**Kick-off: kit robot with four-wheel drive and a lifting fork**

A company that runs after-school robot classes needs a robot that children from eight build, drive in pushing games and take apart again. It buys 10,000 kits a year and reopens the price every spring. Works cost, packed, should be €30, with room to fall.

**What it must do**
- Run on 4.5 V from replaceable dry cells, at 0.2 m/s or more on a level floor.
- Push until its wheels slip, without stalling its motors.
- Lift a 50 g game block at least 60 mm off the floor. The blocks are 34 mm wide and have a slot underneath, 30 mm wide and 12 mm high.
- Follow the classes' infrared hand controls, or a downloaded program.

**Limits**
- Start box: 240 mm long and 190 mm wide, with the fork at any height.
- Mass: 600 g at most, with cells.
- It will be driven into walls and other robots all lesson.
- Children press and pull plugs, buttons and covers with up to 20 N.
- A lead in the wrong port must not put battery power into an output.
- The battery compartment must meet IEC 62115.

**What it must fit**

The classes already own our building system: 3.6 mm holes on a 12 mm grid, with more in the middles of the squares; plates 3 mm thick; posts 12 mm square; M3 screws and nuts; 3 mm hexagon axles. New pieces must bolt to old ones.

**How we work**

We are a plastics moulder with our own toolroom. Every slide in a tool costs us about a week. The assembly bench has four people, so only work that needs solder, grease or a press can be done here. The child does the rest with hand screwdrivers.

# The design

## What the games ask of wheels and fork

I size at the 600 g limit. With half the weight on each side and a grip of 0.8, the wheels of one side slip at 0.6 × 9.81 / 2 × 0.8 × 0.02 m = 0.047 N m on 40 mm wheels. The whole robot can then push with about 5 N, which is also the steady load on the fork.

A 50 g block at the fork's tip, 87 mm from the pivot, needs 0.49 × 0.087 = 0.043 N m. The arm, estimated at 38 g and 40 mm out, adds 0.015. The lift must hold about 0.058 N m.

## Getting drive to the front on a 12 mm grid

| Question | Option | At the brief's limits | Result |
|---|---|---|---|
| Front drive | Four gearmotors | Two more motors, gearboxes and driver channels | Too dear |
| | Belt | Grid holes give no way to tension it | Needs an extra tensioner |
| | Open spur gears | 36 teeth of module 1 mesh at 36 mm, exactly three hole pitches | Chosen |
| Gearmotors | Across the robot | 2 × 63 mm of case and 2 × 43.3 mm of rails and wheels make 213 mm | Over 190 mm |
| | Lengthwise, motor behind the axle | Moves 34 g of motors back by 73 mm | Robot tips back sooner |
| | Lengthwise, motor ahead | Motors lie between the axles | Chosen |
| Lift | Third gearmotor | Needs a position sensor and its control | More parts |
| | Bought micro servo | Has its own position control | Chosen |

Two 40 mm wheels cannot stand 36 mm apart, and gears in direct mesh would turn them in opposite directions. One idler cures both and gives a 72 mm wheelbase. The next train that keeps the direction has three idlers and is 72 mm longer. The robot, 208 mm with the fork at its furthest reach, would then be 280 mm long.

The rear wheels have rubber tyres. Each front roller is three hard toothed wheels, which can slide sideways when the robot steers by the difference between its sides.

## 81:1 in a 23.5 mm deep case

The size 130 motor turns at 12,000 rpm. A 9-tooth pinion on a 27-tooth crown gear turns the drive through a right angle. Three stages of 12 to 36 teeth follow on two 2 mm steel pins: 3 × 3 × 3 × 3 = 81. The wheels turn at 148 rpm, or 0.31 m/s unloaded.

| Axis | Needs | Has |
|---|---|---|
| Each side's drive | 0.047 N m | 0.05 steady; 0.0016 × 81 × 0.6 = 0.078, taken as 0.075, at the driver's 0.6 A limit |
| Lift | 0.058 N m | 0.06 steady; 0.14 stalled on half-used cells |

At 0.075 N m the output gear's teeth carry 0.075 / 0.009 = 8.3 N, about 13 MPa in nylon. The 3 mm axle sees about 14 MPa in torsion. It runs in the 3.6 mm holes of two nylon rails, so no separate bearings are needed.

## Keeping knocks out of the servo

The servo sits in a cup on the left side plate and drives a crank of glass-filled nylon. A hollow trunnion on the crank reaches across to a pivot plate on the right. The two bearings are about 44 mm apart, so a 5 N side knock at the tip, 87 mm from the pivot, gives 5 × 87 / 44 = 9.9 N at each instead of bending the spline. One of the two is the servo's own output, which also takes the 5 N along its axis.

With the fork down, the nuts at the arm's foot stand 0.5 mm from a strip that joins the two gearcases. Pushes close that gap and go into the frame. The tines are 1 mm steel and lie 6 to 7 mm above the floor, 22 mm wide together, so they enter the block's slot. A lift of 75 degrees brings the blade's lowest point to 78 mm.

## Two halves, few tools

Each side is a deck over a lower plate, with posts between them and rails below. The 36 mm gap between the decks leaves room for the arm and the leads. A cross plate and the stop strip join the halves.

The price decides how pieces repeat. One tool makes both side plates and the cross plate, one makes the tails and edge strips, and one makes the short and rear posts. Plates need no slides. Posts, cubes and brackets have holes on several sides and do, as do the wheel with its groove for the tyre, the gearcase base, the battery tray and its lid.

| Pieces | Material | Process at 10,000 kits | What it asks of the shape |
|---|---|---|---|
| Decks, plates, strips | ABS | Injection moulding | 1° draft; larger ones cored from the back |
| Rails | PA6 | Injection moulding | Holes serve as bearings |
| Posts, cubes, brackets | ABS | Injection moulding with slides | Ribs and pockets in place of thick sections |
| Gears | POM against PA6, but for one POM pair | Injection moulding | Gates kept off thrust faces |
| Wheels; tyres | PP; natural rubber | Injection with slides; compression moulding | Tyre stretched 3% on its drum |
| Collars | TPE | Injection moulding | Bore 0.4 mm under the axle |
| Gearcases, servo cup, battery case | ABS | Injection moulding, partly with slides | Bosses for screws and inserts |
| Crank | PA6-GF30 | Injection moulding | Spline and trunnion in one piece |
| Controller case | Smoked PC | Injection moulding | Passes infrared |
| Axles | Steel C45 | Sawn hexagon bar | Chamfered ends |
| Tines | Steel DC01, nickel plated | Stamping | 1 mm inner bend radius |
| Board | FR4 | Placed and soldered | Two layers |

Motors, servo, cells, contacts, switches, plugs, pins and screws are bought.

## Cells, leads and wrong ports

Three AAA cells give 4.5 V. They weigh 34.5 g, which matters because they sit high on the deck. A step-up converter feeds the servo and the logic. Resettable fuses guard the battery and the servo, and the driver limits each motor to 0.6 A.

The battery plug's poles are 5.08 mm apart. A motor port's pins are 2.54 mm apart, so at most one pole can touch. A peg in the plug's middle way stops it on the servo's middle pin. Its own header has no pin there. A rib and the cover's window set which way round it goes.

The left motor's lead drops through the gap between the decks, and the right one's passes behind its deck. Both enter slots in the gearcases. The servo's lead comes out of the open side of its cup.

## Bench work and a child's work

The bench greases and closes the gearmotors, solders the board and closes the controller, and fits the battery contacts. The child builds the lift and each half, joins the halves, bolts on the fork, fits the cells and plugs in four leads. That takes 52 loose M3 screws and 44 nuts. Posts and gearcases keep 14 of the nuts from turning; the other 30 are held by hand. To change cells, one captive screw is undone and the lid swings off its hook.

## Check against the brief

- **Start box, 240 × 190 mm:** met. 208 mm at the fork's furthest reach; 166 mm over the tails' screw heads.
- **Mass, 600 g:** estimated at 410 g, within 300 to 550 g; to be weighed.
- **4.5 V:** met. Three replaceable 1.5 V cells in series.
- **Speed, 0.2 m/s:** met by calculation. 0.31 m/s unloaded, about 0.23 m/s at the steady torque with 4.5 V at the motors.
- **Slip before stall:** met by calculation, 0.047 against 0.075 N m, when the tines take the push at 6.5 mm. Contact higher than 10.6 / 0.8 = 13 mm above the floor lifts the nose before the wheels slip. The tails end 22 mm above the floor and 94 mm behind the rear axle, so they land at 22 / 94 = 0.23, or about 13°. The centre of mass, 20 mm above the axle, passes it only at 10.6 / 20 = 0.53, or 28°, so the robot drops back. Its rear wheels then carry its whole weight at most, and still slip at 0.047 N m a side.
- **50 g lifted 60 mm:** height met by calculation, holding torque not shown. The block's underside, 12 mm below the blade's top, reaches about 76 mm. With the block at the tip, 0.058 N m is only 3% under the steady 0.06, and the arm's share is an estimate. The arm must be weighed and the servo's holding torque measured; if they fall short, the lift needs a stronger servo or shorter tines.
- **Block slot:** met. The tines are 22 mm wide together against 30 mm, their tops 7 mm high against 12 mm, and a 34 mm block passes between the front axles, whose ends are 37.5 mm apart.
- **Infrared and programs:** provided for, to be tested. Without a receiver and a microcontroller the robot could follow neither. The receiver lies between the two lamps, under the smoked cover, and the microcontroller beside the servo's port. The receiver is for a 38 kHz carrier, which has to be compared with that of the classes' hand controls. The step-up converter, the board's own fuses, the two MOSFETs behind the power switch, the Zener diode and the three drives' shunts are still to be placed.
- **Knocks:** missed with the fork raised, otherwise to be tested. A raised fork has no stop behind it, so knocks then reach the servo's gears. The steady 5 N alone, 40 mm above or below the pivot, makes 0.2 N m against the servo's 0.14, so a coupling that gives way between 0.058 and 0.14 N m must join servo and crank, and spring back so that the fork's angle still follows the servo's; it takes room and money.
- **20 N from hands:** to be tested. The deck would see about 16 MPa on its screwed supports alone. The robot itself tips back if it isn't held: the battery's and motors' plugs are 24 mm behind the rear axle, and 4.0 N × 10.6 / 24 = 1.8 N is enough. The ports must move ahead of that axle, or the building guide must have the robot held.
- **Wrong port:** met for battery power. Poles 5.08 mm apart can't both meet pins 2.54 mm apart, and the peg keeps them off the servo's.
- **IEC 62115:** tool-opened lid, captive screw and polarity marks provided; to be tested. The voltage marking isn't in the model yet and must be added.
- **Building system:** met. 3.6 mm holes on the 12 mm grid, 3 mm plates, 12 mm posts, M3 screws and 3 mm hexagon axles.
- **Taking apart:** to be tested. The two snap rivets have to be pinched under the decks, the left one close to the servo cup; if a child can't, screws must replace them.
- **Bench:** partly met. Closing the controller needs no solder, grease or press, so its four screws must pass to the child.
- **Hand screwdrivers:** partly met. The crank's and servo's 2 mm screws and the controller's 2.2 mm ones need a smaller tip than the M3 screws, so the kit brings a small screwdriver, which adds to its cost. The nuts miss the brief: 30 have to be held by hand. A moulded key would hold them, also at a cost. Its shape has to reach each of them, and whether it is welcome is a question to the buyer.
- **€30:** not costed. Pieces, bench time, tools and packing must be added up first. Two motors for four wheels, shared tools and a bought servo serve it.

Two trade-offs remain. The centre of mass is only about 10.6 mm ahead of the rear axle and 40 mm high, so the nose lifts at 9.81 × 10.6 / 40 = 2.6 m/s². Starts are ramped over 0.25 s to stay below that, but steep ramps are out. Small cells also shorten running time, which is still to be measured.

The model that follows has neither the servo's coupling nor the key for the nuts. Release waits for the coupling, for the key's shape and the buyer's word on it, for the rest of the board, for the lift's holding torque, for the costing, for the other changes and tests in the list above, for knocks on the raised fork with its coupling, and for a test that the tails' single screws hold them at their angle when the robot lands on them.

design.py (build123d, millimetres) builds the pieces and their assembly, and ends with product, the parts list, where each made piece names the folder of its shop programs. Its other words: bodies: what moves as one, the first standing still; joins: how the copies of a body hold; joints: a tree, each at 0 in the pose drawn; flexible: thin and springy; stops: copies that meet at the end of a range; couples: gears, screws, belts and cables; rolls: how it runs on the floor; cables: drawn only; order: each copy with the way it comes from, and how far; show: about six seconds of the product at work; along: threaded on before the wire is fixed; carries: the load of its use; yearly: how many are made in a year; spec: the ratings, loads, sizes and flows of such a product; drives: what moves each axis; tools: tool points with their payload. Part 1 of 3:

FILE: design.py
"""Construction-kit robot: two gearmotors drive the rear wheels and, through idlers, the toothed front rollers; a servo swings the fork up."""
import math

from build123d import *


# ---- The building system
PITCH = 12
HOLE = 3.6  # passes an M3 screw, and is the bearing of a hexagon axle
PLATE = 3
EDGE_PLAY = 0.2  # pieces are this much under their grid size
RECESS, RECESS_DEPTH, RECESS_SLOPE = 7.4, 0.4, 35  # hexagon round each hole, across flats
POCKET_D, POCKET_DEPTH = 6.2, 1.6  # they core out the backs of the large plates and strips
LEAD_IN = 0.3
DRAFT, RIB_DRAFT = 1, 0.6
POST_WALL, POST_RIB, POST_RING, POST_WEB = 1.7, 1.2, 6, 2
POST_LATTICE = 4.6  # depth of the ribbed face
POST_END, POST_END_WALL, POST_END_HOLE = 6.2, 2, 6.25  # end block with its nut slot
POST_FIRST = PITCH - PLATE  # first ring from the end, so that a plate on the end lies on the grid
LONG_POST, ARM_POST, SHORT_POST = 48, 36, 30
BRACKET_HOLE, BRACKET_LEG, BRACKET_CHAMFER, BRACKET_BLEND = 11, 17, 5, 2.5
BRACKET_POCKET, BRACKET_POCKET_DEPTH, BRACKET_CHEEK = 4.2, 1, 2
NUT_FLATS, NUT_HIGH, NUT_TRAP = 5.5, 2.4, 5.8  # ISO 4032 M3
INSERT_D, INSERT_L, INSERT_HOLE, INSERT_BOSS = 4, 4, 3.95, 8  # M3 heat-set insert, drawn at the size of its hole: its 4.6 knurl melts into the wall
SPIGOT_D = 6.4  # round an insert: it enters a plate's hexagon, so that the screw clamps solid plastic
TAP_L, TAP_PILOT, TAP_CLEAR, TAP_HEAD_ROOM, TAP_BOSS = 8, 1.7, 2.4, 4.6, 4.6  # for 2.2 mm tapping screws
AXLE = 3  # hexagon, across flats
AXLE_SLIP, COLLAR_GRIP = 0.12, 0.4
FRONT_AXLE_L, REAR_AXLE_L, AXLE_END_D, AXLE_CHAMFER = 60, 45, 2.4, 0.6
COLLAR_D, COLLAR_L = 8, 5
RIVET_GRIP, RIVET_PLAY, RIVET_BARB, RIVET_LEGS, RIVET_SLOT, RIVET_FLATS = 2 * PLATE + PITCH, 0.3, 0.35, 5.5, 1.6, 2.4
END_PLAY = 0.2

# ---- Wheels and open gears
WHEEL_D, WHEEL_W, WHEEL_DRUM, WHEEL_FLANGE, WHEEL_WALL, WHEEL_BOSS = 40, 20, 34, 1.5, 1.6, 0.6
TYRE_W, TYRE_RIBS, TYRE_STRETCH = WHEEL_W - 2 * WHEEL_FLANGE, 96, 1
WHEEL_HUB, WHEEL_ENTRY = 10, 6  # the entry is the drafted part of the bore; the rest drives the wheel
SPROCKET_TEETH, SPROCKET_ROOT, SPROCKET_DRUM, SPROCKET_W, SPROCKET_TOOTH_W = 12, 34.6, 29, 10, 4.4
SPROCKET_HUB = PITCH - 2 * END_PLAY
GEAR_WEB = 2
GEAR_MODULE, GEAR_TEETH, GEAR_FACE, GEAR_HUB, GEAR_HUB_D, IDLER_HUB_D = 1, 36, 3.5, 4.5, 10, 11
BUSH_D, BUSH_FOOT, BUSH_FLANGE = 7.2, 6.7, 1.2
BUSH_L = RECESS_DEPTH + GEAR_HUB + 2 * END_PLAY

# ---- Frame: x is the robot's left, and it drives toward -y
SIDES = (1, -1)
AXLE_Z = WHEEL_D / 2
DECK_Z = AXLE_Z + 3.5 * PITCH
UNDER_DECK = DECK_Z - PLATE
LOWER_Z = UNDER_DECK - PITCH
UNDER_LOWER = LOWER_Z - PLATE
POST_X, POST_Y = 4 * PITCH, PITCH / 2
INNER_X, OUTER_X = POST_X - PITCH / 2, POST_X + PITCH / 2  # faces of the posts
DECK_EDGE = POST_X + 2.5 * PITCH
AXLE_STEP = GEAR_MODULE * GEAR_TEETH
FRONT_Y, REAR_Y = POST_Y - AXLE_STEP, POST_Y + AXLE_STEP
REAR_POST_Y = REAR_Y + 2 * PITCH
GEAR_X = OUTER_X + PLATE + END_PLAY
SPACER_X = INNER_X - 2 * PLATE - END_PLAY
SPROCKET_XS = (SPACER_X - SPROCKET_HUB, INNER_X + END_PLAY, GEAR_X + GEAR_HUB)
WING_X, WING_Z, WING_YS = DECK_EDGE - PLATE, LOWER_Z + PITCH / 2, (4 * PITCH, 9 * PITCH)
TAIL_ANGLE = 40
LAMP_X, CUBE_Y = 2 * PITCH, 7.5 * PITCH
CROSS_Y = 8 * PITCH

# ---- Gearmotor, 81:1; x runs from the output forward to the motor, which so lies between the axles, and z from the motor's axis toward the wheel
FINE_MODULE = 0.5
MOTOR_TEETH, CROWN_TEETH, PINION_TEETH, WHEEL_TEETH = 9, 27, 12, 36
SHIFT, FINE_BACKLASH, FINE_DEDENDUM = 0.3, 0.05, 1.5
MOTOR_PINION_TIP, PINION_TIP, WHEEL_TIP, MOTOR_PINION_L = 2.8, 3.6, 9.4, 5
CROWN_RADII, CROWN_TIP_Z, CROWN_ROOT_Z, CROWN_DISC = (6.6, 7.15, 7.7), -1.95, -2.95, 1.2
PIN_D, PIN_PRESS, PIN_SEAT, PIN_PLAY, CROWN_PIN_L, OUTPUT_PIN_L = 2, 1.97, 2.05, 0.15, 20, 16
CROWN_PIN_Z, OUTPUT_PIN_Z, PIN_END_ROOM = -7, -8.2, 0.7  # ISO 2338 pins may be 0.5 longer or shorter
CROWN_X = FINE_MODULE * (PINION_TEETH + WHEEL_TEETH) / 2 - 0.1  # under load the gears part by their play
CROWN_Z, COMPOUND_ZS, OUTPUT_Z = -4.5, (-1.8, 3.1), 5.7
COMPOUND_L, COMPOUND_FACE, OUTPUT_FACE, THRUST = 7.4, 2.2, 3.6, 0.2
DIMPLE_X, DIMPLE_D, DIMPLE_DEPTH, DIMPLE_DRAFT = 3.6, 2.2, 0.6, 10  # in a gear's web: the gate's vestige lies in it
OUTPUT_HUB, SOCKET_Z = 6, 9.2
OUTPUT_BORE = OUTPUT_PIN_Z + OUTPUT_PIN_L + PIN_END_ROOM - OUTPUT_Z
OUTPUT_BUSH, OUTPUT_BUSH_FLAT = 8.8, 4
GEAR_CEILING = COMPOUND_ZS[1] + COMPOUND_L + END_PLAY
CASE_FROM, CASE_TO, CASE_W, CASE_WALL, CASE_R = -12, 51, 24, 1.5, 3
CASE_BOTTOM, CASE_TOP, CASE_FLOOR = -9.3, 14.2, 1.6
MOUNT_XS = (2 * PITCH, AXLE_STEP)  # inserts, for a screw in the inner rail and for the idler's
CASE_SCREW_AT, CASE_SCREW_SEAT, CASE_SCREW_WELL = (20.7, 8.5), 1.8, 6.8
CASE_PILOT_L = TAP_L - CASE_SCREW_SEAT
VENT_XS, VENT_W, VENT_L = (29, 33, 37), 2, 12
WINDOW_W, WINDOW_H = 12, 6  # in the end wall: it cools the brushes
MOTOR_LEAD_X, MOTOR_LEAD_Z = 29, 9.4
EAR_PROUD, EAR_R, EAR_GUSSET = 0.5, 5, 6
PEG_AT, PEG_D, PIN_BOSS, CASE_RIB = 9.6, 1.5, 4.6, 1.2
MOTOR_D, MOTOR_FLATS, MOTOR_L, MOTOR_CAP, MOTOR_BOSS, MOTOR_SHAFT_L = 20.1, 15.1, 25, 5, 6.1, 7  # size 130 can
MOTOR_X, MOTOR_STOP, MOTOR_TAG, MOTOR_TAG_L, CRADLE_X = 24.2, 0.85, 5, 3, 42
MOTOR_ROOM, MOTOR_TAG_X, MOTOR_TAG_Z = MOTOR_FLATS / 2 + 0.1, MOTOR_X + MOTOR_L - MOTOR_CAP / 2, 9.4
GEARBOX_X = INNER_X - PLATE - CASE_TOP
EAR_X, EAR_Z = CASE_TO + EAR_PROUD, PITCH - GEARBOX_X  # the ear's face, and its hole
STOP_Y = REAR_Y - EAR_X

# ---- Fork arm and its servo. The servo's z is its output, pointing to the robot's middle; its x points forward
LIFT_Y, LIFT_Z, LIFT_RANGE = 22, 51, [-0.8, 75]  # the fork meets its stop within the play of the servo's gears
ARM_TOP, ARM_YS = 70, (-9, 3)
ARM_ROWS = [ARM_TOP - POST_FIRST - k * PITCH for k in range(5)]  # heights of the holes
UPRIGHT_Y = ARM_YS[0] - PITCH / 2 - PLATE
TINE_T, TINE_W, TINE_L, TINE_H, TINE_R, TINE_CORNER = 1, 10, 34, 24, 1, 2
TINE_Z, TINE_SLOT, TINE_PILOT, TINE_SLOT_YS = 6, 3.4, 7, (13, 29)
TINE_BOLT_Z = ARM_ROWS[4] + PITCH / 2 - TINE_Z
SERVO_L, SERVO_W, SERVO_UP, SERVO_DOWN, SERVO_NOSE = 22.8, 12.2, 6.8, 15.9, 6.1  # 13 g micro servo
SERVO_EARS, SERVO_EAR_T, SERVO_HOLES, SERVO_COLLAR = 32.3, 2.5, 27.8, 4
SERVO_SCREW, SERVO_PILOT = 2, 1.6  # the holes in its ears and their tapping screws
SPLINE_D, SPLINE_ROOT, SPLINE_TEETH, SPLINE_L = 4.8, 4.3, 21, 3  # 21-tooth micro servo spline
SERVO_MID, SERVO_LEAD_Z = SERVO_NOSE - SERVO_L / 2, 4 - SERVO_DOWN  # the lead leaves the middle of the front end
SERVO_COVERS = [(0, 11.6), (-6.6, 5.6)]  # round covers of its gears: x and diameter
SPLINE_TOP = SERVO_UP + SERVO_COLLAR + SPLINE_L
HOLDER_BOTTOM, HOLDER_TOP, HOLDER_WALL = -18.7, 10.5, 1.5  # it takes cases that reach 18.5 below the ears
SERVO_X = INNER_X - PLATE + HOLDER_BOTTOM
HOLDER_BOLT_YS, HOLDER_BOLT_Z = (2 * PITCH, 3 * PITCH), AXLE_Z + 1.5 * PITCH
CRANK_Z, CRANK_R, CRANK_WEB = SERVO_X - PITCH / 2 - PLATE, 5, 1.4
SPLINE_SOCKET = SPLINE_TOP - CRANK_Z
TRUNNION_D, TRUNNION_BORE, TRUNNION_PLAY = 8.5, 4.8, 0.3  # it reaches across to the arm's second bearing
TRUNNION_END = SERVO_X + INNER_X - PLATE - 0.5 - CRANK_Z
PIVOT_HUB_D, PIVOT_HUB_L = 13, 6

# ---- Controller
CONTROLLER_AT = (-4.5 * PITCH, 4 * PITCH, DECK_Z)
CONTROLLER_W, CONTROLLER_L, CONTROLLER_H, CONTROLLER_R, CONTROLLER_WALL = 50, 66, 14, 4, 1.5
BOARD_Z, BOARD_T, BOARD_PLAY = 5.4, 1.2, 0.3
BOARD_TOP, CONTROLLER_SEAM = BOARD_Z + BOARD_T, BOARD_Z + BOARD_T / 2
BOARD_W, BOARD_L = (size - 2 * (CONTROLLER_WALL + BOARD_PLAY) for size in (CONTROLLER_W, CONTROLLER_L))
BOARD_R = CONTROLLER_R - CONTROLLER_WALL
BOARD_SCREWS = [(x, y) for x in (-19, 19) for y in (-27, 27)]
BOARD_SCREW_SEAT = TAP_L + 0.5
CONTROLLER_INSERTS = [(0, -2 * PITCH), (0, 2 * PITCH)]
BUTTONS, LAMPS = [(-9, -13), (9, -13)], [(-9, -22.5), (9, -22.5)]
POWER_SWITCH, DOWNLOAD_PORT, DRIVER_AT = (-15, 2), (-15, -5), (-2, 11.3)
MICROCONTROLLER_AT, RECEIVER_AT = (16.5, 3), (0, -22.5)
BATTERY_PORT, MOTOR_PORTS, SERVO_PORT = (6.3, 18), {1: (17, 18), -1: (-17, 18)}, (5, 3)
PIN_PITCH, PLUG_H, PLUG_KEY, SOCKET_H = 2.54, 14, 1, 7.1  # 2.54 mm headers
TACT_LEGS, TACT_H, TACT_HEAD, TACT_TRAVEL = (6.5, 4.5), 7.3, 2.4, 0.25
SLIDE_PINS, SLIDE_LEGS, SLIDE_TRAVEL, SLIDE_H, SLIDE_LEVER = (-2, 0, 2), (-4.1, 4.1), 2, 4.5, 7
CAP_D, CAP_H, CAP_Z, CAP_FLANGE_D, CAP_FLANGE_T = 9, 6.8, 11.2, 11, 1

# ---- Battery case, for three IEC LR03 (AAA) cells
BATTERY_AT = (33, 52, DECK_Z)
BATTERY_W, BATTERY_L, BATTERY_H, BATTERY_R, BATTERY_WALL, LID_T = 35, 68, 15, 2.5, 1.4, 1.5
TRAY_H = BATTERY_H - LID_T
CELL_D, CELL_L, CELL_PITCH = 10.3, 44.3, 10.6
CELL_Z = BATTERY_WALL + CELL_D / 2
CONTACT_T, CONTACT_W, CONTACT_H, CONTACT_BUTTON, CONTACT_SPRING = 0.4, 9, 8, 1.4, 3.5
COIL_H, COIL_WIRE = 3.55, 0.5  # the spring, 6 long when free, is drawn pressing 0.3 into its cell
BAY_FRONT = BATTERY_WALL - BATTERY_L / 2 + 0.25
BAY_REAR = BAY_FRONT + 2 * CONTACT_T + CONTACT_BUTTON + CELL_L + CONTACT_SPRING
BAY_MID = (BAY_FRONT + BAY_REAR) / 2
BATTERY_INSERTS = [(x * PITCH - BATTERY_AT[0], 6.5 * PITCH - BATTERY_AT[1]) for x in (2, 3)]
BATTERY_STUD = (2.5 * PITCH - BATTERY_AT[0], 2 * PITCH - BATTERY_AT[1])
LID_SCREW_X, LID_SCREW_Z, LID_SCREW_SEAT = 11.5, 10, BATTERY_L / 2 - 0.25
LID_SCREW_L, LID_SCREW_THREAD, LID_SCREW_WAIST, LID_SCREW_CLEAR, LID_SCREW_SPOT = 10, 3.5, 2.2, 3.4, 6  # captive, to IEC 62115
KEEPER_D, KEEPER_BORE, KEEPER_T, KEEPER_SLOT = 5.6, 2.3, 0.8, 1  # the washer on its waist
KEEPER_Y = BATTERY_L / 2 - BATTERY_WALL - KEEPER_SLOT / 2 - 0.1
LUG_FACE, LUG_L, LUG_RELIEF, INSERT_SUNK = 27.5, 5.2, 8, 0.3  # the relief, in degrees, lets the lug swing up
LID_LIP, HOOK_X, HOOK_W, HOOK_T, HOOK_TIP, HOOK_L = 2.8, -9, 5, 1.2, 0.55, 1.4
NOTCH_W, NOTCH_Z, NOTCH_SLOPE = 14, 5, 20  # a finger reaches under the first cell
MARK_L, MARK_W, MARK_DEPTH, MARK_Y = 4, 1, 0.3, 16  # polarity, to IEC 62115
HOOK_Z = TRAY_H - LID_LIP
PARTITION_H, BATTERY_LEAD_X, BATTERY_LEAD_Z = 9.5, 1, 9.4
FUSE_SIZE, FUSE_PITCH, FUSE_LEGS, FUSE_WIRE = (10.2, 8.5, 3), 5.1, (4.5, 2), 0.5
WIRE, WIRE_GRIP = 1.2, 1  # the cases pinch their leads' insulation

UP = (Align.CENTER, Align.CENTER, Align.MIN)
DOWN = (Align.CENTER, Align.CENTER, Align.MAX)


def polar(radius, degrees):
    return radius * math.cos(math.radians(degrees)), radius * math.sin(math.radians(degrees))


def lean(height, draft=DRAFT):
    return abs(height) * math.tan(math.radians(draft))


def hexagon(flats):
    with BuildSketch() as outline:
        RegularPolygon(flats / 2, 6, major_radius=False)
    return outline.sketch


def section(*corners):
    """Half of a round piece, as (radius, z) corners, ready to revolve about z."""
    with BuildSketch(Plane.XZ) as outline:
        Polygon(*corners, align=None)
    return outline.sketch


def boss(diameter, tip, root, draft=DRAFT):
    """A drafted round boss on the z axis, `diameter` across at its tip."""
    with BuildPart() as cone:
        revolve(section((0, tip), (diameter / 2, tip), (diameter / 2 + lean(root - tip, draft), root), (0, root)))
    return cone.part


def rib(length, width, tip, root):
    """A drafted rib centred on the z axis, length x width at its tip."""
    with BuildPart() as blade:
        with BuildSketch(Plane.XY.offset(tip)):
            Rectangle(length, width)
        with BuildSketch(Plane.XY.offset(root)):
            Rectangle(length + 2 * lean(root - tip, RIB_DRAFT), width + 2 * lean(root - tip, RIB_DRAFT))
        loft(ruled=True)
    return blade.part


def funnel(diameter, mouth, into):
    """The lead-in of a hole whose mouth lies at z = mouth; into is 1 or -1."""
    with BuildPart() as cone:
        revolve(section((0, mouth), (diameter / 2 + LEAD_IN, mouth), (diameter / 2 - LEAD_IN, mouth + 2 * into * LEAD_IN), (0, mouth + 2 * into * LEAD_IN)))
    return cone.part


def cored_hole(diameter, mouth, floor):
    """A drafted blind hole on the z axis, `diameter` across at half its depth."""
    return boss(diameter - lean(floor - mouth, RIB_DRAFT), floor, mouth, RIB_DRAFT)


def gear_outline(module, teeth, shift=0, backlash=0, tip=None, phase=0, dedendum=1.25):
    """20 degree involute teeth; the first one points `phase` degrees from x."""
    pitch, angle = module * teeth / 2, math.radians(20)
    base, root, tip = pitch * math.cos(angle), pitch - module * (dedendum - shift), tip or pitch + module * (1 + shift)
    involute = lambda a: math.tan(a) - a
    half = lambda r: math.degrees((math.pi / 2 + 2 * shift * math.tan(angle) - backlash / module) / teeth + involute(angle) - involute(math.acos(min(base / r, 1))))
    radii = (base, (2 * base + tip) / 3, tip)
    with BuildSketch() as outline:
        with BuildLine():
            for k in range(teeth):
                middle, step = phase + 360 * k / teeth, 360 / teeth
                for side in (-1, 1):
                    Line(polar(root, middle + side * half(base)), polar(base, middle + side * half(base)))
                    ThreePointArc(*[polar(r, middle + side * half(r)) for r in radii])
                Line(polar(tip, middle - half(tip)), polar(tip, middle + half(tip)))
                Line(polar(root, middle + half(base)), polar(root, middle + step - half(base)))
        make_face()
    return outline.sketch


def spline_outline(play=0):
    with BuildSketch() as outline:
        Polygon(*[polar(((SPLINE_ROOT if k % 2 else SPLINE_D) + play) / 2, 180 * k / SPLINE_TEETH) for k in range(2 * SPLINE_TEETH)], align=None)
    return outline.sketch


# ---- Plates and strips
def perforated(across, along, cored=False):
    """A kit plate, long in x, its patterned face on top: holes on the grid and in the middles of its squares."""
    with BuildPart() as plate:
        with BuildSketch():
            RectangleRounded(along * PITCH - EDGE_PLAY, across * PITCH - EDGE_PLAY, 1)
        extrude(amount=PLATE, taper=DRAFT)
        grid = GridLocations(PITCH, PITCH, along, across).local_locations
        if across > 1:
            grid += GridLocations(PITCH, PITCH, along - 1, across - 1).local_locations
        with BuildSketch(Plane.XY.offset(PLATE)):
            with Locations(*grid):
                RegularPolygon(RECESS / 2, 6, major_radius=False)
        extrude(amount=-RECESS_DEPTH, taper=RECESS_SLOPE, mode=Mode.SUBTRACT)
        with Locations(*grid):
            Cylinder(HOLE / 2, PLATE, align=UP, mode=Mode.SUBTRACT)
        if cored:
            between = GridLocations(PITCH, PITCH, along - 1, across).local_locations
            if across > 1:
                between += GridLocations(PITCH, PITCH, along, across - 1).local_locations
            with Locations(*between):
                add(boss(POCKET_D - 2 * lean(POCKET_DEPTH, 3), POCKET_DEPTH, 0, draft=3), mode=Mode.SUBTRACT)
    return plate.part


def make_deck():
    return perforated(5, 9, cored=True)


def make_lower_plate():
    return perforated(3, 9, cored=True)


def make_side_plate():
    return perforated(2, 7, cored=True)


def make_upright():
    return perforated(2, 5)


def make_rail():
    return perforated(1, 9, cored=True)


def make_side_strip():
    return perforated(1, 6, cored=True)


def make_tail():
    return perforated(1, 4)


def make_stop_strip():
    return perforated(1, 3)


def make_tie():
    return perforated(1, 2)


# ---- Posts and connectors
def post_rings(length):
    return list(range(POST_FIRST, length - POST_FIRST + 1, PITCH))


def post_cross_holes(length):
    return list(range(POST_FIRST + PITCH // 2, length - POST_FIRST + 1, PITCH))


def lattice(start, end, rings, z):
    """The cells that rings and their diagonal ribs leave between a post's walls."""
    with BuildSketch(Plane.XY.offset(z)) as cells:
        with Locations(((start + end) / 2, 0)):
            Rectangle(end - start, PITCH - 2 * POST_WALL)
        with Locations(*[(x, 0) for x in rings]):
            Circle(POST_RING / 2, mode=Mode.SUBTRACT)
            for angle in (-45, 45):
                Rectangle(1.2 * PITCH, POST_RIB, rotation=angle, mode=Mode.SUBTRACT)
    return [cell for cell in cells.sketch.faces() if cell.area > 3]


def post(length):
    """Along x from one end; the ribbed face is +z, the back an open channel that hides nuts, and each end holds a nut."""
    half, slot, floor = PITCH / 2, NUT_HIGH + END_PLAY, PITCH / 2 - POST_LATTICE - POST_WEB
    with BuildPart() as block:
        Box(length, PITCH, PITCH, align=(Align.MIN, Align.CENTER, Align.CENTER))
        for cell in lattice(POST_END, length - POST_END, post_rings(length), half):
            extrude(cell, POST_LATTICE, dir=(0, 0, -1), taper=RIB_DRAFT, mode=Mode.SUBTRACT)
        with Locations((length / 2, 0)):
            add(rib(length - 2 * POST_END, PITCH - 2 * POST_WALL, floor, -half), mode=Mode.SUBTRACT)
        with Locations(*[(x + s * (NUT_TRAP + POST_RIB) / 2, 0) for x in post_rings(length) for s in SIDES]):  # ribs that keep a nut from turning
            add(rib(POST_RIB, PITCH - POST_WALL, floor - 2, floor))
        with Locations((POST_END_WALL + slot / 2, 0), (length - POST_END_WALL - slot / 2, 0)):
            add(rib(slot, NUT_FLATS + END_PLAY, -NUT_FLATS / math.sqrt(3), half), mode=Mode.SUBTRACT)
        with Locations(*[(x, 0) for x in post_rings(length)]):
            add(boss(HOLE - 0.1, -1, half, RIB_DRAFT), mode=Mode.SUBTRACT)
        with Locations(*[(x, 0) for x in post_cross_holes(length)]):
            Cylinder(HOLE / 2, PITCH, rotation=(90, 0, 0), mode=Mode.SUBTRACT)
        with Locations((0, 0), (length, 0)):
            Cylinder(HOLE / 2, 2 * POST_END_HOLE, rotation=(0, 90, 0), mode=Mode.SUBTRACT)
    return block.part


def make_long_post():
    return post(LONG_POST)


def make_arm_post():
    return post(ARM_POST)


def make_short_post():
    return post(SHORT_POST)


def make_cube():
    half = PITCH / 2
    with BuildPart() as cube:
        Box(PITCH, PITCH, PITCH)
        for side in SIDES:
            for cell in lattice(POST_WALL - half, half - POST_WALL, [0], side * half):
                extrude(cell, half - HOLE / 2 - 1, dir=(0, 0, -side), taper=RIB_DRAFT, mode=Mode.SUBTRACT)
        for turn in ((0, 0, 0), (90, 0, 0), (0, 90, 0)):
            Cylinder(HOLE / 2, PITCH, rotation=turn, mode=Mode.SUBTRACT)
    return cube.part


def bracket_outline():
    """Seen from the side: its outer faces lie on z = 0 and x = 0, and blend into the sloped corner."""
    inside = BRACKET_HOLE - PITCH / 2 + PLATE - 0.1
    with BuildSketch(Plane.XZ) as outline:
        Polygon((BRACKET_CHAMFER, 0), (BRACKET_LEG, 0), (BRACKET_LEG, PLATE), (inside - PLATE, PLATE), (PLATE, inside - PLATE),
                (PLATE - lean(BRACKET_LEG - PLATE, RIB_DRAFT), BRACKET_LEG), (0, BRACKET_LEG), (0, BRACKET_CHAMFER), align=None)
        fillet(outline.vertices().sort_by_distance((0, 0, 0))[:2], BRACKET_BLEND)
    return outline.sketch


def bracket_pocket():
    """It cores out the sloped corner between two cheeks."""
    floor = BRACKET_CHAMFER + BRACKET_POCKET_DEPTH * math.sqrt(2) - BRACKET_POCKET
    with BuildPart() as pocket:
        with BuildSketch(Plane.XZ):
            Polygon((0, 0), (BRACKET_POCKET, 0), (BRACKET_POCKET, floor), (floor, BRACKET_POCKET), (0, BRACKET_POCKET), align=None)
        extrude(amount=PITCH / 2 - BRACKET_CHEEK, both=True)
    return pocket.part


def make_bracket():
    with BuildPart() as bracket:
        extrude(bracket_outline(), PITCH / 2, both=True)
        add(rib(4 * BRACKET_LEG, PITCH - 2 * EDGE_PLAY - 2 * lean(BRACKET_LEG, RIB_DRAFT), BRACKET_LEG, 0), mode=Mode.INTERSECT)
        add(bracket_pocket(), mode=Mode.SUBTRACT)
        with Locations((BRACKET_HOLE, 0)):
            Cylinder(HOLE / 2, PLATE, align=UP, mode=Mode.SUBTRACT)
        with Locations((0, 0, BRACKET_HOLE)):
            Cylinder(HOLE / 2, 2 * PLATE, rotation=(0, 90, 0), mode=Mode.SUBTRACT)
    return bracket.part


def make_rivet():
    """A snap rivet with two springy legs; like a screw it bears on z = 0 and points to -z."""
    shank, barb, end = HOLE / 2 - 0.05, HOLE / 2 + RIVET_BARB, -RIVET_GRIP - RIVET_PLAY
    with BuildPart() as rivet:
        revolve(section((0, 1), (2.3, 1), (2.75, 0.5), (2.75, 0), (shank, 0), (shank, end), (barb, end), (barb, end - 0.5), (1.4, end - 2.3), (0, end - 2.3)))
        with BuildSketch(Plane.XZ):
            with Locations((0, end)):
                SlotOverall(2 * RIVET_LEGS, RIVET_SLOT, rotation=90)
        extrude(amount=HOLE, both=True, mode=Mode.SUBTRACT)
        with Locations((0, HOLE, 0), (0, -HOLE, 0)):
            Box(2 * HOLE, 2 * HOLE - RIVET_FLATS, 2 * RIVET_GRIP, align=DOWN, mode=Mode.SUBTRACT)
    return rivet.part


def make_spacer():
    with BuildPart() as spacer:
        Cylinder(COLLAR_D / 2, PLATE, align=UP)
        Cylinder(HOLE / 2, PLATE, align=UP, mode=Mode.SUBTRACT)
        add(funnel(HOLE, PLATE, -1), mode=Mode.SUBTRACT)
    return spacer.part


def make_collar():
    with BuildPart() as collar:
        Cylinder(COLLAR_D / 2, COLLAR_L, align=UP)
        chamfer(collar.edges().filter_by(GeomType.CIRCLE), 0.5)
        extrude(hexagon(AXLE - COLLAR_GRIP), COLLAR_L, mode=Mode.SUBTRACT)
        add([funnel(AXLE, 0, 1), funnel(AXLE, COLLAR_L, -1)], mode=Mode.SUBTRACT)
    return collar.part


def axle(length):
    end, wide = AXLE_END_D / 2, AXLE_END_D / 2 + AXLE_CHAMFER
    with BuildPart() as shaft:
        extrude(hexagon(AXLE), length)
        revolve(section((0, 0), (end, 0), (wide, AXLE_CHAMFER), (wide, length - AXLE_CHAMFER), (end, length), (0, length)), mode=Mode.INTERSECT)
    return shaft.part


def make_front_axle():
    return axle(FRONT_AXLE_L)


def make_rear_axle():
    return axle(REAR_AXLE_L)


# ---- Wheels and open gears
def make_sprocket():
    mid, drum, tip, web = SPROCKET_W / 2, SPROCKET_DRUM / 2, WHEEL_D / 2, 1
    tooth, slope, step = SPROCKET_TOOTH_W / 2, lean(SPROCKET_W / 2), 360 / SPROCKET_TEETH
    with BuildPart() as sprocket:
        with BuildSketch():
            with BuildLine():
                for k in range(SPROCKET_TEETH):
                    ThreePointArc(polar(tip - 1, k * step - 5.5), polar(tip, k * step), polar(tip - 1, k * step + 5.5))
                    ThreePointArc(polar(tip - 1, k * step + 5.5), polar(SPROCKET_ROOT / 2, (k + 0.5) * step), polar(tip - 1, (k + 1) * step - 5.5))
            make_face()
        extrude(amount=SPROCKET_HUB)
        lower = [(4, 0), (4 + slope, mid - web), (drum - 1.7 - slope, mid - web), (drum - 1.7, 0), (drum - slope, 0), (drum, mid - tooth), (drum + 1.5, mid - tooth), (tip + 0.1, mid - 1.3)]
        upper = [(r, SPROCKET_W - z) for r, z in lower[:0:-1]]
        revolve(section((0, 0), *lower, *upper, (4 - slope, SPROCKET_HUB), (0, SPROCKET_HUB)), mode=Mode.INTERSECT)
        with Locations((0, 0, mid)):
            with GridLocations(PITCH, PITCH, 2, 2):
                Cylinder(HOLE / 2, 2 * web, mode=Mode.SUBTRACT)
        extrude(hexagon(AXLE + AXLE_SLIP), SPROCKET_HUB, mode=Mode.SUBTRACT)
        add([funnel(HOLE, 0, 1), funnel(HOLE, SPROCKET_HUB, -1)], mode=Mode.SUBTRACT)
    return sprocket.part


def open_gear(phase, hub):
    """Rim, web and hub of the kit's 36-tooth gear, without its bore."""
    rim, web = GEAR_MODULE * GEAR_TEETH / 2 - 3.5, GEAR_WEB
    with BuildPart() as gear:
        extrude(gear_outline(GEAR_MODULE, GEAR_TEETH, backlash=0.15, phase=phase).moved(Pos(0, 0, (GEAR_HUB - GEAR_FACE) / 2)), GEAR_FACE)
        for z, align in (((GEAR_HUB + web) / 2, UP), ((GEAR_HUB - web) / 2, DOWN)):
            with Locations((0, 0, z)):
                Cylinder(rim, GEAR_FACE, align=align, mode=Mode.SUBTRACT)
        Cylinder(hub / 2, GEAR_HUB, align=UP)
        with GridLocations(PITCH, PITCH, 2, 2):
            Cylinder(HOLE / 2, GEAR_HUB, align=UP, mode=Mode.SUBTRACT)
    return gear.part


def make_gear():
    with BuildPart() as gear:
        add(open_gear(0, GEAR_HUB_D))
        extrude(hexagon(AXLE + AXLE_SLIP), GEAR_HUB, mode=Mode.SUBTRACT)
        add([funnel(HOLE, 0, 1), funnel(HOLE, GEAR_HUB, -1)], mode=Mode.SUBTRACT)
    return gear.part


def make_idler():
    with BuildPart() as idler:
        add(open_gear(180 / GEAR_TEETH, IDLER_HUB_D))
        Cylinder((BUSH_D + END_PLAY) / 2, GEAR_HUB, align=UP, mode=Mode.SUBTRACT)
        add(funnel(BUSH_D + END_PLAY, GEAR_HUB, -1), mode=Mode.SUBTRACT)
    return idler.part


def make_bush():
    """Its tapered foot centres it in the rail's hexagon."""
    r, top = BUSH_D / 2, BUSH_L + BUSH_FLANGE
    with BuildPart() as bush:
        revolve(section((HOLE / 2, 0), (BUSH_FOOT / 2, 0), (r, RECESS_DEPTH), (r, BUSH_L), (r + 1.5, BUSH_L), (r + 1.5, top), (HOLE / 2, top)))
    return bush.part


def make_wheel():
    """A closed outer face on top; behind it a drum between two flanges, six ribs, and the hub, whose mouth grips a collar all round."""
    drum, top, inside = WHEEL_DRUM / 2, WHEEL_BOSS + WHEEL_W, WHEEL_BOSS + WHEEL_W - WHEEL_WALL
    with BuildPart() as wheel:
        revolve(section((0, top), (drum + 1.5, top), (drum + 2, top - 0.5), (drum + 2, top - WHEEL_FLANGE), (drum, top - WHEEL_FLANGE), (drum, WHEEL_BOSS + WHEEL_FLANGE),
                        (drum + 1.2, WHEEL_BOSS + WHEEL_FLANGE), (drum + 1.2, WHEEL_BOSS + 0.5), (drum + 0.7, WHEEL_BOSS), (drum - WHEEL_WALL, WHEEL_BOSS),
                        (drum - WHEEL_WALL - lean(WHEEL_W), inside), (0, inside)))
        add(boss(WHEEL_HUB, 0, inside, RIB_DRAFT))
        with PolarLocations(0, 3, angular_range=180):
            add(rib(WHEEL_DRUM - 2, 1.2, inside - 7, inside))
        add([cored_hole(COLLAR_D - COLLAR_GRIP, 0, COLLAR_L), funnel(COLLAR_D - COLLAR_GRIP, 0, 1)], mode=Mode.SUBTRACT)
        extrude(hexagon(AXLE + AXLE_SLIP), inside - 0.6, mode=Mode.SUBTRACT)
        extrude(hexagon(AXLE + AXLE_SLIP + 2 * lean(WHEEL_ENTRY, RIB_DRAFT)).moved(Pos(0, 0, COLLAR_L)), WHEEL_ENTRY, taper=RIB_DRAFT, mode=Mode.SUBTRACT)
        add(funnel(HOLE + LEAD_IN, COLLAR_L, 1), mode=Mode.SUBTRACT)
    return wheel.part


def make_tyre():
    """As moulded: the drum stretches it 3%, and its tread grows by 0.8."""
    bore, tread = (WHEEL_DRUM - TYRE_STRETCH) / 2, WHEEL_D / 2
    with BuildPart() as tyre:
        revolve(section((bore, 0), (tread - 0.8, 0), (tread, 0.8), (tread, TYRE_W - 0.8), (tread - 0.8, TYRE_W), (bore, TYRE_W)))
        with PolarLocations(tread, TYRE_RIBS, start_angle=180 / TYRE_RIBS):
            Box(0.6, 0.6, TYRE_W, align=UP, mode=Mode.SUBTRACT)
    return tyre.part


# ---- Gearmotor
CASE_MID, CASE_L = (CASE_FROM + CASE_TO) / 2, CASE_TO - CASE_FROM
CASE_SCREWS, PEGS = [(CASE_SCREW_AT[0], s * CASE_SCREW_AT[1]) for s in SIDES], [(-PEG_AT, s * PEG_AT) for s in SIDES]
MOUNTS = [(x, 0) for x in MOUNT_XS]


def gearcase_window(height):
    with BuildPart() as window:
        with Locations((CASE_TO, 0)):
            add(rib(2 * CASE_WALL + 1, WINDOW_W, math.copysign(WINDOW_H, height), 0))
    return window.part


def lead_slots():
    """One in each side wall of the cover: the motor's lead leaves by the upper one."""
    with BuildPart() as slots:
        with Locations(*[(MOTOR_LEAD_X, s * CASE_W / 2) for s in SIDES]):
            add(rib(WIRE_GRIP, 2 * CASE_WALL + 1, MOTOR_LEAD_Z + WIRE, 0))
    return slots.part


def gearcase(height, screw_boss, rib_xs):
    """What both halves share, from the seam to z = height: the shell, its bosses, and the ribs that hold the motor."""
    floor = height - math.copysign(CASE_FLOOR, height)
    way = (0, 0, math.copysign(1, height))
    with BuildPart() as case:
        with BuildSketch():
            with Locations((CASE_MID, 0)):
                RectangleRounded(CASE_L, CASE_W, CASE_R)
        extrude(amount=abs(height), dir=way, taper=DRAFT)
        with BuildSketch():
            with Locations((CASE_MID, 0)):
                RectangleRounded(CASE_L - 2 * CASE_WALL, CASE_W - 2 * CASE_WALL, CASE_R - CASE_WALL)
            with Locations(*PEGS):
                Circle(PEG_D / 2 + 1, mode=Mode.SUBTRACT)
        extrude(amount=abs(floor), dir=way, taper=DRAFT, mode=Mode.SUBTRACT)
        with Locations(*CASE_SCREWS):
            add(boss(screw_boss - 2 * lean(floor, RIB_DRAFT), 0, floor, RIB_DRAFT))
        with Locations(*[(x, 0) for x in rib_xs]):
            add(rib(CASE_RIB, CASE_W - CASE_WALL, 0, floor))
        with BuildSketch(Plane.YZ.offset(MOTOR_X - 0.15)):
            Circle(MOTOR_D / 2 + 0.1)
            Rectangle(CASE_W, 2 * MOTOR_ROOM, mode=Mode.INTERSECT)
        extrude(amount=MOTOR_L, mode=Mode.SUBTRACT)
        with Locations((MOTOR_X, 0)):
            Cylinder(MOTOR_BOSS / 2 + 0.05, 4, rotation=(0, 90, 0), mode=Mode.SUBTRACT)
        add(gearcase_window(height), mode=Mode.SUBTRACT)
    return case.part


def gearcase_ear():
    """It carries the stop strip; its two gussets keep the nut from turning."""
    root, tip = CASE_BOTTOM + CASE_FLOOR, EAR_Z - EAR_R
    with BuildPart() as ear:
        with BuildSketch(Plane.YZ.offset(EAR_X)) as face:
            with Locations((0, root)):
                Trapezoid(2 * EAR_R + 2 * lean(root - tip), root - tip, 90 - DRAFT, rotation=180, align=(Align.CENTER, Align.MIN))
            fillet(face.vertices().group_by(Axis.Y)[0], 2)
        extrude(amount=-PLATE - 1)
        with BuildSketch(Plane.XZ):  # the nut's face, drafted
            Polygon((EAR_X - PLATE - 0.03, root), (EAR_X - PLATE - 0.03 + lean(root - tip, RIB_DRAFT), tip), (0, tip), (0, root), align=None)
        extrude(amount=CASE_W, both=True, mode=Mode.SUBTRACT)
        with BuildPart(mode=Mode.PRIVATE) as gusset:
            add(rib(2 * EAR_GUSSET, CASE_RIB, EAR_Z - 3, root))
            with BuildSketch(Plane.XZ):
                Polygon((1, root), (-EAR_GUSSET, root), (-EAR_GUSSET, CASE_BOTTOM), (0, EAR_Z - 3), (1, EAR_Z - 3), align=None)
            extrude(amount=CASE_RIB, both=True, mode=Mode.INTERSECT)
        with Locations(*[(EAR_X - PLATE, s * (NUT_TRAP + CASE_RIB) / 2) for s in SIDES]):
            add(gusset.part)
        with Locations((EAR_X, 0, EAR_Z)):
            Cylinder(HOLE / 2, 2 * PLATE + 1, rotation=(0, 90, 0), mode=Mode.SUBTRACT)
    return ear.part


def make_gearcase_base():
    floor = CASE_BOTTOM + CASE_FLOOR
    with BuildPart() as base:
        add(gearcase(CASE_BOTTOM, CASE_SCREW_WELL, (MOTOR_X - MOTOR_STOP, CRADLE_X)))
        add(gearcase_ear())
        for x, top, bottom in ((0, COMPOUND_ZS[0] - 0.1, OUTPUT_PIN_Z), (CROWN_X, CROWN_Z - 0.05, CROWN_PIN_Z)):
            with Locations((x, 0)):
                add(boss(PIN_BOSS, top, floor))
                add(funnel(PIN_PRESS, top, -1), mode=Mode.SUBTRACT)
            with Locations((x, 0, bottom)):
                Cylinder(PIN_PRESS / 2, top - bottom, align=UP, mode=Mode.SUBTRACT)
        with Locations(*PEGS):
            add(boss(PEG_D - 0.2, 2, 0, draft=3))
        with Locations(*CASE_SCREWS):
            add(boss(TAP_HEAD_ROOM - 0.1, -CASE_SCREW_SEAT, CASE_BOTTOM, RIB_DRAFT), mode=Mode.SUBTRACT)
            Cylinder(TAP_CLEAR / 2, CASE_SCREW_SEAT, align=DOWN, mode=Mode.SUBTRACT)
        with Locations(*[(x, 0, CASE_BOTTOM) for x in VENT_XS]):
            Box(VENT_W, VENT_L, 2 * CASE_FLOOR, mode=Mode.SUBTRACT)
    return base.part


def bush_outline(play=0):
    """Round, with a flat that keeps the bush from turning."""
    with BuildSketch() as outline:
        Circle((OUTPUT_BUSH + play) / 2)
        with Locations((OUTPUT_BUSH_FLAT + play / 2, 0)):
            Rectangle(OUTPUT_BUSH, OUTPUT_BUSH, align=(Align.MIN, Align.CENTER), mode=Mode.SUBTRACT)
    return outline.sketch


def make_gearcase_cover():
    """The bosses of its two inserts also hold the motor down; three spigots centre it in the rail's hexagons."""
    ceiling, seat, face = CASE_TOP - CASE_FLOOR, GEAR_CEILING + 0.1, CASE_TOP + RECESS_DEPTH
    with BuildPart() as cover:
        add(gearcase(CASE_TOP, TAP_BOSS, (MOTOR_X - MOTOR_STOP,)))
        extrude(bush_outline(0.1), CASE_TOP, mode=Mode.SUBTRACT)
        add(funnel(OUTPUT_BUSH, ceiling, 1), mode=Mode.SUBTRACT)
        with Locations((PITCH, 0), *MOUNTS):
            add(boss(SPIGOT_D, face, CASE_TOP))
        with Locations((CROWN_X, 0)):
            add(boss(PIN_BOSS, seat, ceiling))
            Cylinder(PIN_SEAT / 2, CROWN_PIN_Z + CROWN_PIN_L + PIN_END_ROOM, align=UP, mode=Mode.SUBTRACT)
            add(funnel(PIN_D, seat, 1), mode=Mode.SUBTRACT)
        with Locations(*MOUNTS):
            add(boss(INSERT_BOSS, MOTOR_ROOM, ceiling))
            add(cored_hole(INSERT_HOLE, face, MOTOR_ROOM), mode=Mode.SUBTRACT)
        with Locations(*CASE_SCREWS):
            add([cored_hole(TAP_PILOT, 0, CASE_PILOT_L), cored_hole(TAP_CLEAR, CASE_TOP, CASE_PILOT_L)], mode=Mode.SUBTRACT)
        with Locations(*PEGS):
            Cylinder(PEG_D / 2 + 0.05, 2.5, align=UP, mode=Mode.SUBTRACT)
        add(lead_slots(), mode=Mode.SUBTRACT)
    return cover.part


def make_output_bush():
    """It lies between the output gear and the cover; its flange, on z = 0, takes the gear's thrust."""
    top = CASE_TOP - GEAR_CEILING
    with BuildPart() as bush:
        Cylinder(OUTPUT_BUSH / 2 + 1, top - CASE_FLOOR, align=UP)
        extrude(bush_outline(), top)
        Cylinder((OUTPUT_HUB + END_PLAY) / 2, top, align=UP, mode=Mode.SUBTRACT)
        add(funnel(OUTPUT_HUB + END_PLAY, 0, 1), mode=Mode.SUBTRACT)
    return bush.part


def pinion_outline():
    return gear_outline(FINE_MODULE, PINION_TEETH, SHIFT, FINE_BACKLASH, PINION_TIP, 180 / PINION_TEETH, FINE_DEDENDUM)


def wheel_outline():
    return gear_outline(FINE_MODULE, WHEEL_TEETH, -SHIFT, 2 * FINE_BACKLASH, WHEEL_TIP, 0, FINE_DEDENDUM)


def make_motor_pinion():
    with BuildPart() as pinion:
        extrude(gear_outline(FINE_MODULE, MOTOR_TEETH, SHIFT, FINE_BACKLASH, MOTOR_PINION_TIP, 90 + 180 / MOTOR_TEETH), MOTOR_PINION_L)
        Cylinder(PIN_D / 2 - 0.03, MOTOR_PINION_L, align=UP, mode=Mode.SUBTRACT)
        add(funnel(PIN_D - 0.2, 0, 1), mode=Mode.SUBTRACT)
    return pinion.part


def crown_tooth(radius):
    """Across the crown at this radius, a tooth is the rack tooth that the motor pinion rolls on."""
    rolling, angle = radius * MOTOR_TEETH / CROWN_TEETH, math.radians(20)
    pressure = math.acos(FINE_MODULE * MOTOR_TEETH / 2 * math.cos(angle) / rolling)
    pinion = 2 * rolling * ((math.pi / 2 + 2 * SHIFT * math.tan(angle)) / MOTOR_TEETH + math.tan(angle) - angle - math.tan(pressure) + pressure)
    half = lambda z: (2 * math.pi * radius / CROWN_TEETH - pinion - FINE_BACKLASH) / 2 + (-z - rolling) * math.tan(pressure)
    root = CROWN_ROOT_Z - 0.05
    with BuildSketch(Plane.YZ.offset(radius)) as outline:
        Polygon((-half(root), root), (half(root), root), (half(CROWN_TIP_Z), CROWN_TIP_Z), (-half(CROWN_TIP_Z), CROWN_TIP_Z), align=None)
    return outline.sketch


def make_crown_gear():
    """Drawn at its height in the gearcase."""
    top = COMPOUND_ZS[1] - 0.1
    with BuildPart() as tooth:
        loft([crown_tooth(radius) for radius in CROWN_RADII], ruled=True)
    with BuildPart() as crown:
        with Locations((0, 0, CROWN_ROOT_Z)):
            Cylinder(CROWN_RADII[-1] + 0.2, CROWN_DISC, align=DOWN)
            Cylinder(PIN_BOSS / 2, CROWN_ROOT_Z - CROWN_Z, align=DOWN)
        with PolarLocations(0, CROWN_TEETH):
            add(tooth.part)
        extrude(pinion_outline().moved(Pos(0, 0, CROWN_ROOT_Z)), top - CROWN_ROOT_Z)
        Cylinder((PIN_D + PIN_PLAY) / 2, 2 * CASE_TOP, mode=Mode.SUBTRACT)
        add(funnel(PIN_D + PIN_PLAY, CROWN_Z, 1), mode=Mode.SUBTRACT)
    return crown.part


def gate_dimple():
    with BuildPart() as dimple:
        with Locations((DIMPLE_X, 0)):
            add(boss(DIMPLE_D - 2 * lean(DIMPLE_DEPTH, DIMPLE_DRAFT), THRUST + DIMPLE_DEPTH, THRUST, DIMPLE_DRAFT))
    return dimple.part


def make_compound_gear():
    with BuildPart() as gear:
        Cylinder(PIN_BOSS / 2, THRUST, align=UP)
        extrude(wheel_outline().moved(Pos(0, 0, THRUST)), COMPOUND_FACE)
        extrude(pinion_outline().moved(Pos(0, 0, THRUST + COMPOUND_FACE)), COMPOUND_L - THRUST - COMPOUND_FACE)
        Cylinder((PIN_D + PIN_PLAY) / 2, COMPOUND_L, align=UP, mode=Mode.SUBTRACT)
        add([funnel(PIN_D + PIN_PLAY, 0, 1), gate_dimple()], mode=Mode.SUBTRACT)
    return gear.part


def make_output_gear():
    shoulder, top, socket = COMPOUND_ZS[1] + COMPOUND_L - OUTPUT_Z, CASE_TOP - 0.1 - OUTPUT_Z, SOCKET_Z - OUTPUT_Z
    hub, web = OUTPUT_HUB / 2, THRUST + 2
    with BuildPart() as gear:
        extrude(wheel_outline().moved(Pos(0, 0, THRUST)), OUTPUT_FACE)
        with Locations((0, 0, web)):
            Cylinder(6.7, OUTPUT_FACE, align=UP, mode=Mode.SUBTRACT)
        revolve(section((0, 0), (PIN_BOSS / 2, 0), (PIN_BOSS / 2, THRUST), (hub + 1, THRUST), (hub + 1, shoulder), (hub, shoulder), (hub, top - LEAD_IN), (hub - LEAD_IN, top), (0, top)))
        Cylinder((PIN_D + PIN_PLAY) / 2, OUTPUT_BORE, align=UP, mode=Mode.SUBTRACT)
        extrude(hexagon(AXLE + AXLE_SLIP).moved(Pos(0, 0, socket)), top, mode=Mode.SUBTRACT)
        add([funnel(PIN_D + PIN_PLAY, 0, 1), funnel(AXLE + LEAD_IN, top, -1), gate_dimple()], mode=Mode.SUBTRACT)
    return gear.part


def make_motor():
    with BuildPart() as motor:
        for z, length, less in ((0, MOTOR_L - MOTOR_CAP, 0), (MOTOR_CAP - MOTOR_L, MOTOR_CAP, 1)):  # steel can, plastic end cap
            with BuildSketch(Plane.XY.offset(z)):
                Circle((MOTOR_D - less) / 2)
                Rectangle(MOTOR_D + 1, MOTOR_FLATS - less, mode=Mode.INTERSECT)
            extrude(amount=-length)
        fillet(motor.faces().sort_by(Axis.Z)[-1].edges(), 0.9)
        Cylinder(MOTOR_BOSS / 2, 1.6, align=UP)
        Cylinder(PIN_D / 2 + 0.02, 5.2, mode=Mode.SUBTRACT)
        with Locations((0, 0, -MOTOR_L)):
            Cylinder(MOTOR_BOSS / 2, 1.5, align=DOWN)
        with Locations((0, (1 - MOTOR_FLATS - MOTOR_TAG_L) / 2, MOTOR_X - MOTOR_TAG_X)), GridLocations(2 * MOTOR_TAG, 0, 2, 1):  # solder tags, on one flat of the cap
            Box(0.4, MOTOR_TAG_L, 2)
    return motor.part


def make_motor_shaft():
    with BuildPart() as shaft:
        with Locations((0, 0, MOTOR_SHAFT_L)):
            Cylinder(PIN_D / 2, MOTOR_SHAFT_L + 2.5, align=DOWN)
        chamfer(shaft.edges().group_by(Axis.Z)[-1], 0.2)
        with Locations((0, 0, MOTOR_SHAFT_L - 1)), PolarLocations(PIN_D / 2, 12):  # straight knurl
            Box(0.2, 0.2, 3, rotation=(0, 0, 45), align=DOWN, mode=Mode.SUBTRACT)
    return shaft.part


def make_capacitor():
    with BuildPart() as capacitor:
        Cylinder(2, 2)
        fillet(capacitor.edges().filter_by(GeomType.CIRCLE), 0.7)
        Cylinder(0.25, 2 * MOTOR_TAG - 0.4, rotation=(90, 0, 0))
    return capacitor.part

# ---- Fork arm
def make_tine():
    """The blade lies on z = 0 and points to -y; the back of the upright leg is y = 0."""
    outer = TINE_R + TINE_T
    with BuildPart() as tine:
        with BuildSketch(Plane.YZ) as side:
            Polygon((0, 0), (0, TINE_H), (-TINE_T, TINE_H), (-TINE_T, TINE_T), (-TINE_L, TINE_T), (-TINE_L, 0), align=None)
            fillet(side.vertices().sort_by_distance((0, 0, 0))[0], outer)
            fillet(side.vertices().sort_by_distance((-TINE_T, TINE_T, 0))[0], TINE_R)
        extrude(amount=TINE_W / 2, both=True)
        fillet(tine.edges().filter_by(Axis.Z).group_by(Axis.Y)[0] + tine.edges().filter_by(Axis.Y).group_by(Axis.Z)[-1], TINE_CORNER)
        with BuildSketch():
            with Locations((0, -sum(TINE_SLOT_YS) / 2)):
                SlotCenterToCenter(TINE_SLOT_YS[1] - TINE_SLOT_YS[0], TINE_SLOT, rotation=90)
            with Locations((0, -TINE_PILOT)):
                Circle(TINE_SLOT / 2)
        extrude(amount=TINE_T, mode=Mode.SUBTRACT)
        with BuildSketch(Plane.XZ):
            with Locations((0, TINE_BOLT_Z)):
                SlotCenterToCenter(PITCH, TINE_SLOT, rotation=90)
        extrude(amount=TINE_T, mode=Mode.SUBTRACT)
    return tine.part


SERVO_SCREWS = [(SERVO_MID + s * SERVO_HOLES / 2, 0) for s in SIDES]
HOLDER_BOLTS = [(LIFT_Y - y, HOLDER_BOLT_Z - LIFT_Z) for y in HOLDER_BOLT_YS]
CRANK_BOLTS = [(LIFT_Y - ARM_YS[1], z - LIFT_Z) for z in ARM_ROWS[1:3]]


def make_servo():
    with BuildPart() as case:
        with Locations((SERVO_MID, 0, -SERVO_DOWN)):
            Box(SERVO_L, SERVO_W, SERVO_UP + SERVO_DOWN, align=UP)
        fillet(case.edges().filter_by(Axis.Z), 0.6)
        with BuildSketch():
            with Locations((SERVO_MID, 0)):
                RectangleRounded(SERVO_EARS, SERVO_W, 1)
            with Locations(*SERVO_SCREWS):
                Circle(SERVO_SCREW / 2, mode=Mode.SUBTRACT)
        extrude(amount=SERVO_EAR_T)
        for x, diameter in SERVO_COVERS:
            with Locations((x, 0, SERVO_UP)):
                Cylinder(diameter / 2, SERVO_COLLAR, align=UP)
        with Locations((0, 0, SERVO_UP + SERVO_COLLAR)):
            Hole(SPLINE_D / 2 + 0.05, 2)
    return case.part


def make_servo_output():
    with BuildPart() as output:
        with Locations((0, 0, SPLINE_TOP - SPLINE_L + 0.4)):
            Cylinder(SPLINE_D / 2, 2.4, align=DOWN)
        extrude(spline_outline().moved(Pos(0, 0, SPLINE_TOP)), -SPLINE_L)
        with Locations((0, 0, SPLINE_TOP)):
            Hole(1, 4.5)
    return output.part


def holder_room():
    with BuildPart() as room:
        with Locations((SERVO_MID, 0)):
            add(rib(SERVO_EARS + 0.4, SERVO_W + 0.2, HOLDER_TOP - HOLDER_WALL, HOLDER_BOTTOM))
    return room.part


def make_servo_holder():
    """A cup, open toward the side plate: the servo goes in from there, and there its lead comes out."""
    ceiling, rim = HOLDER_TOP - HOLDER_WALL, holder_room().bounding_box().size
    with BuildPart() as holder:
        with BuildSketch(Plane.XY.offset(HOLDER_BOTTOM)):  # flange
            with Locations(((HOLDER_BOLTS[0][0] + HOLDER_BOLTS[1][0]) / 2, HOLDER_BOLTS[0][1] + 4)):
                RectangleRounded(2 * PITCH, 17, 3)
            with Locations(*HOLDER_BOLTS):
                Circle(HOLE / 2, mode=Mode.SUBTRACT)
        extrude(amount=PLATE)
        with BuildSketch(Plane.XY.offset(HOLDER_BOTTOM)):
            with Locations((SERVO_MID, 0)):
                RectangleRounded(rim.X + 2 * HOLDER_WALL, rim.Y + 2 * HOLDER_WALL, 2)
        extrude(amount=HOLDER_TOP - HOLDER_BOTTOM, taper=RIB_DRAFT)
        add(holder_room(), mode=Mode.SUBTRACT)
        with Locations(*[(SERVO_MID + s * (SERVO_L / 2 + 3), 0) for s in SIDES]):  # seats of the servo's ears
            add(rib(5.2, TAP_BOSS, SERVO_EAR_T, ceiling))
        with Locations(*SERVO_SCREWS):
            add(cored_hole(SERVO_PILOT, SERVO_EAR_T, ceiling), mode=Mode.SUBTRACT)
        for x, diameter in SERVO_COVERS:
            with Locations((x, 0, ceiling)):
                Cylinder(diameter / 2 + END_PLAY, HOLDER_WALL, align=UP, mode=Mode.SUBTRACT)
    return holder.part


def make_crank():
    """Its plate sits on the servo's spline; the trunnion is hollow, so that a driver reaches the screw."""
    with BuildPart() as crank:
        with BuildSketch():
            with BuildLine():
                Polyline((0, 0), *CRANK_BOLTS, close=True)
            make_face()
            offset(amount=CRANK_R)
            with Locations(*CRANK_BOLTS):
                Circle(HOLE / 2, mode=Mode.SUBTRACT)
        extrude(amount=PLATE)
        add(boss(TRUNNION_D, TRUNNION_END, PLATE, RIB_DRAFT))
        chamfer(crank.edges().group_by(Axis.Z)[-1], LEAD_IN)
        add(boss(TRUNNION_BORE, SPLINE_SOCKET + CRANK_WEB, TRUNNION_END, RIB_DRAFT), mode=Mode.SUBTRACT)
        Cylinder(1.1, SPLINE_SOCKET + CRANK_WEB, align=UP, mode=Mode.SUBTRACT)
        extrude(spline_outline(0.04), SPLINE_SOCKET, mode=Mode.SUBTRACT)
        add(funnel(SPLINE_D, 0, 1), mode=Mode.SUBTRACT)
    return crank.part


def make_pivot_plate():
    """The arm's second bearing, opposite the servo; its back lies on the right side plate."""
    bolts, bore = [(-x, y) for x, y in HOLDER_BOLTS], TRUNNION_D + TRUNNION_PLAY
    with BuildPart() as plate:
        with BuildSketch():
            with BuildLine():
                Polyline((0, 0), *bolts, close=True)
            make_face()
            offset(amount=4.5)
            Circle(PIVOT_HUB_D / 2 + 0.5)
            with Locations(*bolts):
                Circle(HOLE / 2, mode=Mode.SUBTRACT)
        extrude(amount=PLATE)
        add(boss(PIVOT_HUB_D, PIVOT_HUB_L, PLATE))
        add([boss(bore, 0, PIVOT_HUB_L, RIB_DRAFT), funnel(bore + LEAD_IN, PIVOT_HUB_L, -1)], mode=Mode.SUBTRACT)
    return plate.part


# ---- Controller
PORTS = [(BATTERY_PORT, 3), *[(MOTOR_PORTS[s], 2) for s in SIDES], (SERVO_PORT, 3)]


def pins(count, battery=False):
    places = [((k - (count - 1) / 2) * PIN_PITCH, 0) for k in range(count)]
    return places[::2] if battery else places  # the battery's middle way is a key: no pin in the header, a peg in the plug


def plug_outline(count, play=0, battery=False):
    """A plug's housing with its polarising rib. The battery's has the rib on its other side, so that its window takes no other plug."""
    with BuildSketch() as outline:
        Rectangle(count * PIN_PITCH + play, PIN_PITCH + play)
        with Locations((PIN_PITCH / 2 if battery else -PIN_PITCH / 2, PIN_PITCH / 2)):
            Rectangle(PLUG_KEY + play, 1.6 * PLUG_KEY + play)
    return outline.sketch


def controller_shell(height):
    """An open half, from the seam to z = height."""
    way = (0, 0, 1 if height > CONTROLLER_SEAM else -1)
    with BuildPart() as shell:
        with BuildSketch(Plane.XY.offset(CONTROLLER_SEAM)):
            RectangleRounded(CONTROLLER_W, CONTROLLER_L, CONTROLLER_R)
        extrude(amount=abs(height - CONTROLLER_SEAM), dir=way, taper=DRAFT)
        fillet(shell.faces().sort_by(Axis((0, 0, 0), way))[-1].edges(), 1)
        with BuildSketch(Plane.XY.offset(CONTROLLER_SEAM)):
            RectangleRounded(CONTROLLER_W - 2 * CONTROLLER_WALL, CONTROLLER_L - 2 * CONTROLLER_WALL, CONTROLLER_R - CONTROLLER_WALL)
        extrude(amount=abs(height - CONTROLLER_SEAM) - CONTROLLER_WALL, dir=way, taper=DRAFT, mode=Mode.SUBTRACT)
    return shell.part


def make_controller_base():
    with BuildPart() as base:
        add(controller_shell(0))
        with Locations(*BOARD_SCREWS):
            add(boss(TAP_BOSS + 0.6, BOARD_Z, CONTROLLER_WALL))
            add(cored_hole(TAP_PILOT, BOARD_Z, 0), mode=Mode.SUBTRACT)
        with Locations(*CONTROLLER_INSERTS):
            add([boss(INSERT_BOSS, BOARD_Z, CONTROLLER_WALL), boss(SPIGOT_D, -RECESS_DEPTH, 0)])
            add(cored_hole(INSERT_HOLE, -RECESS_DEPTH, BOARD_Z), mode=Mode.SUBTRACT)
    return base.part
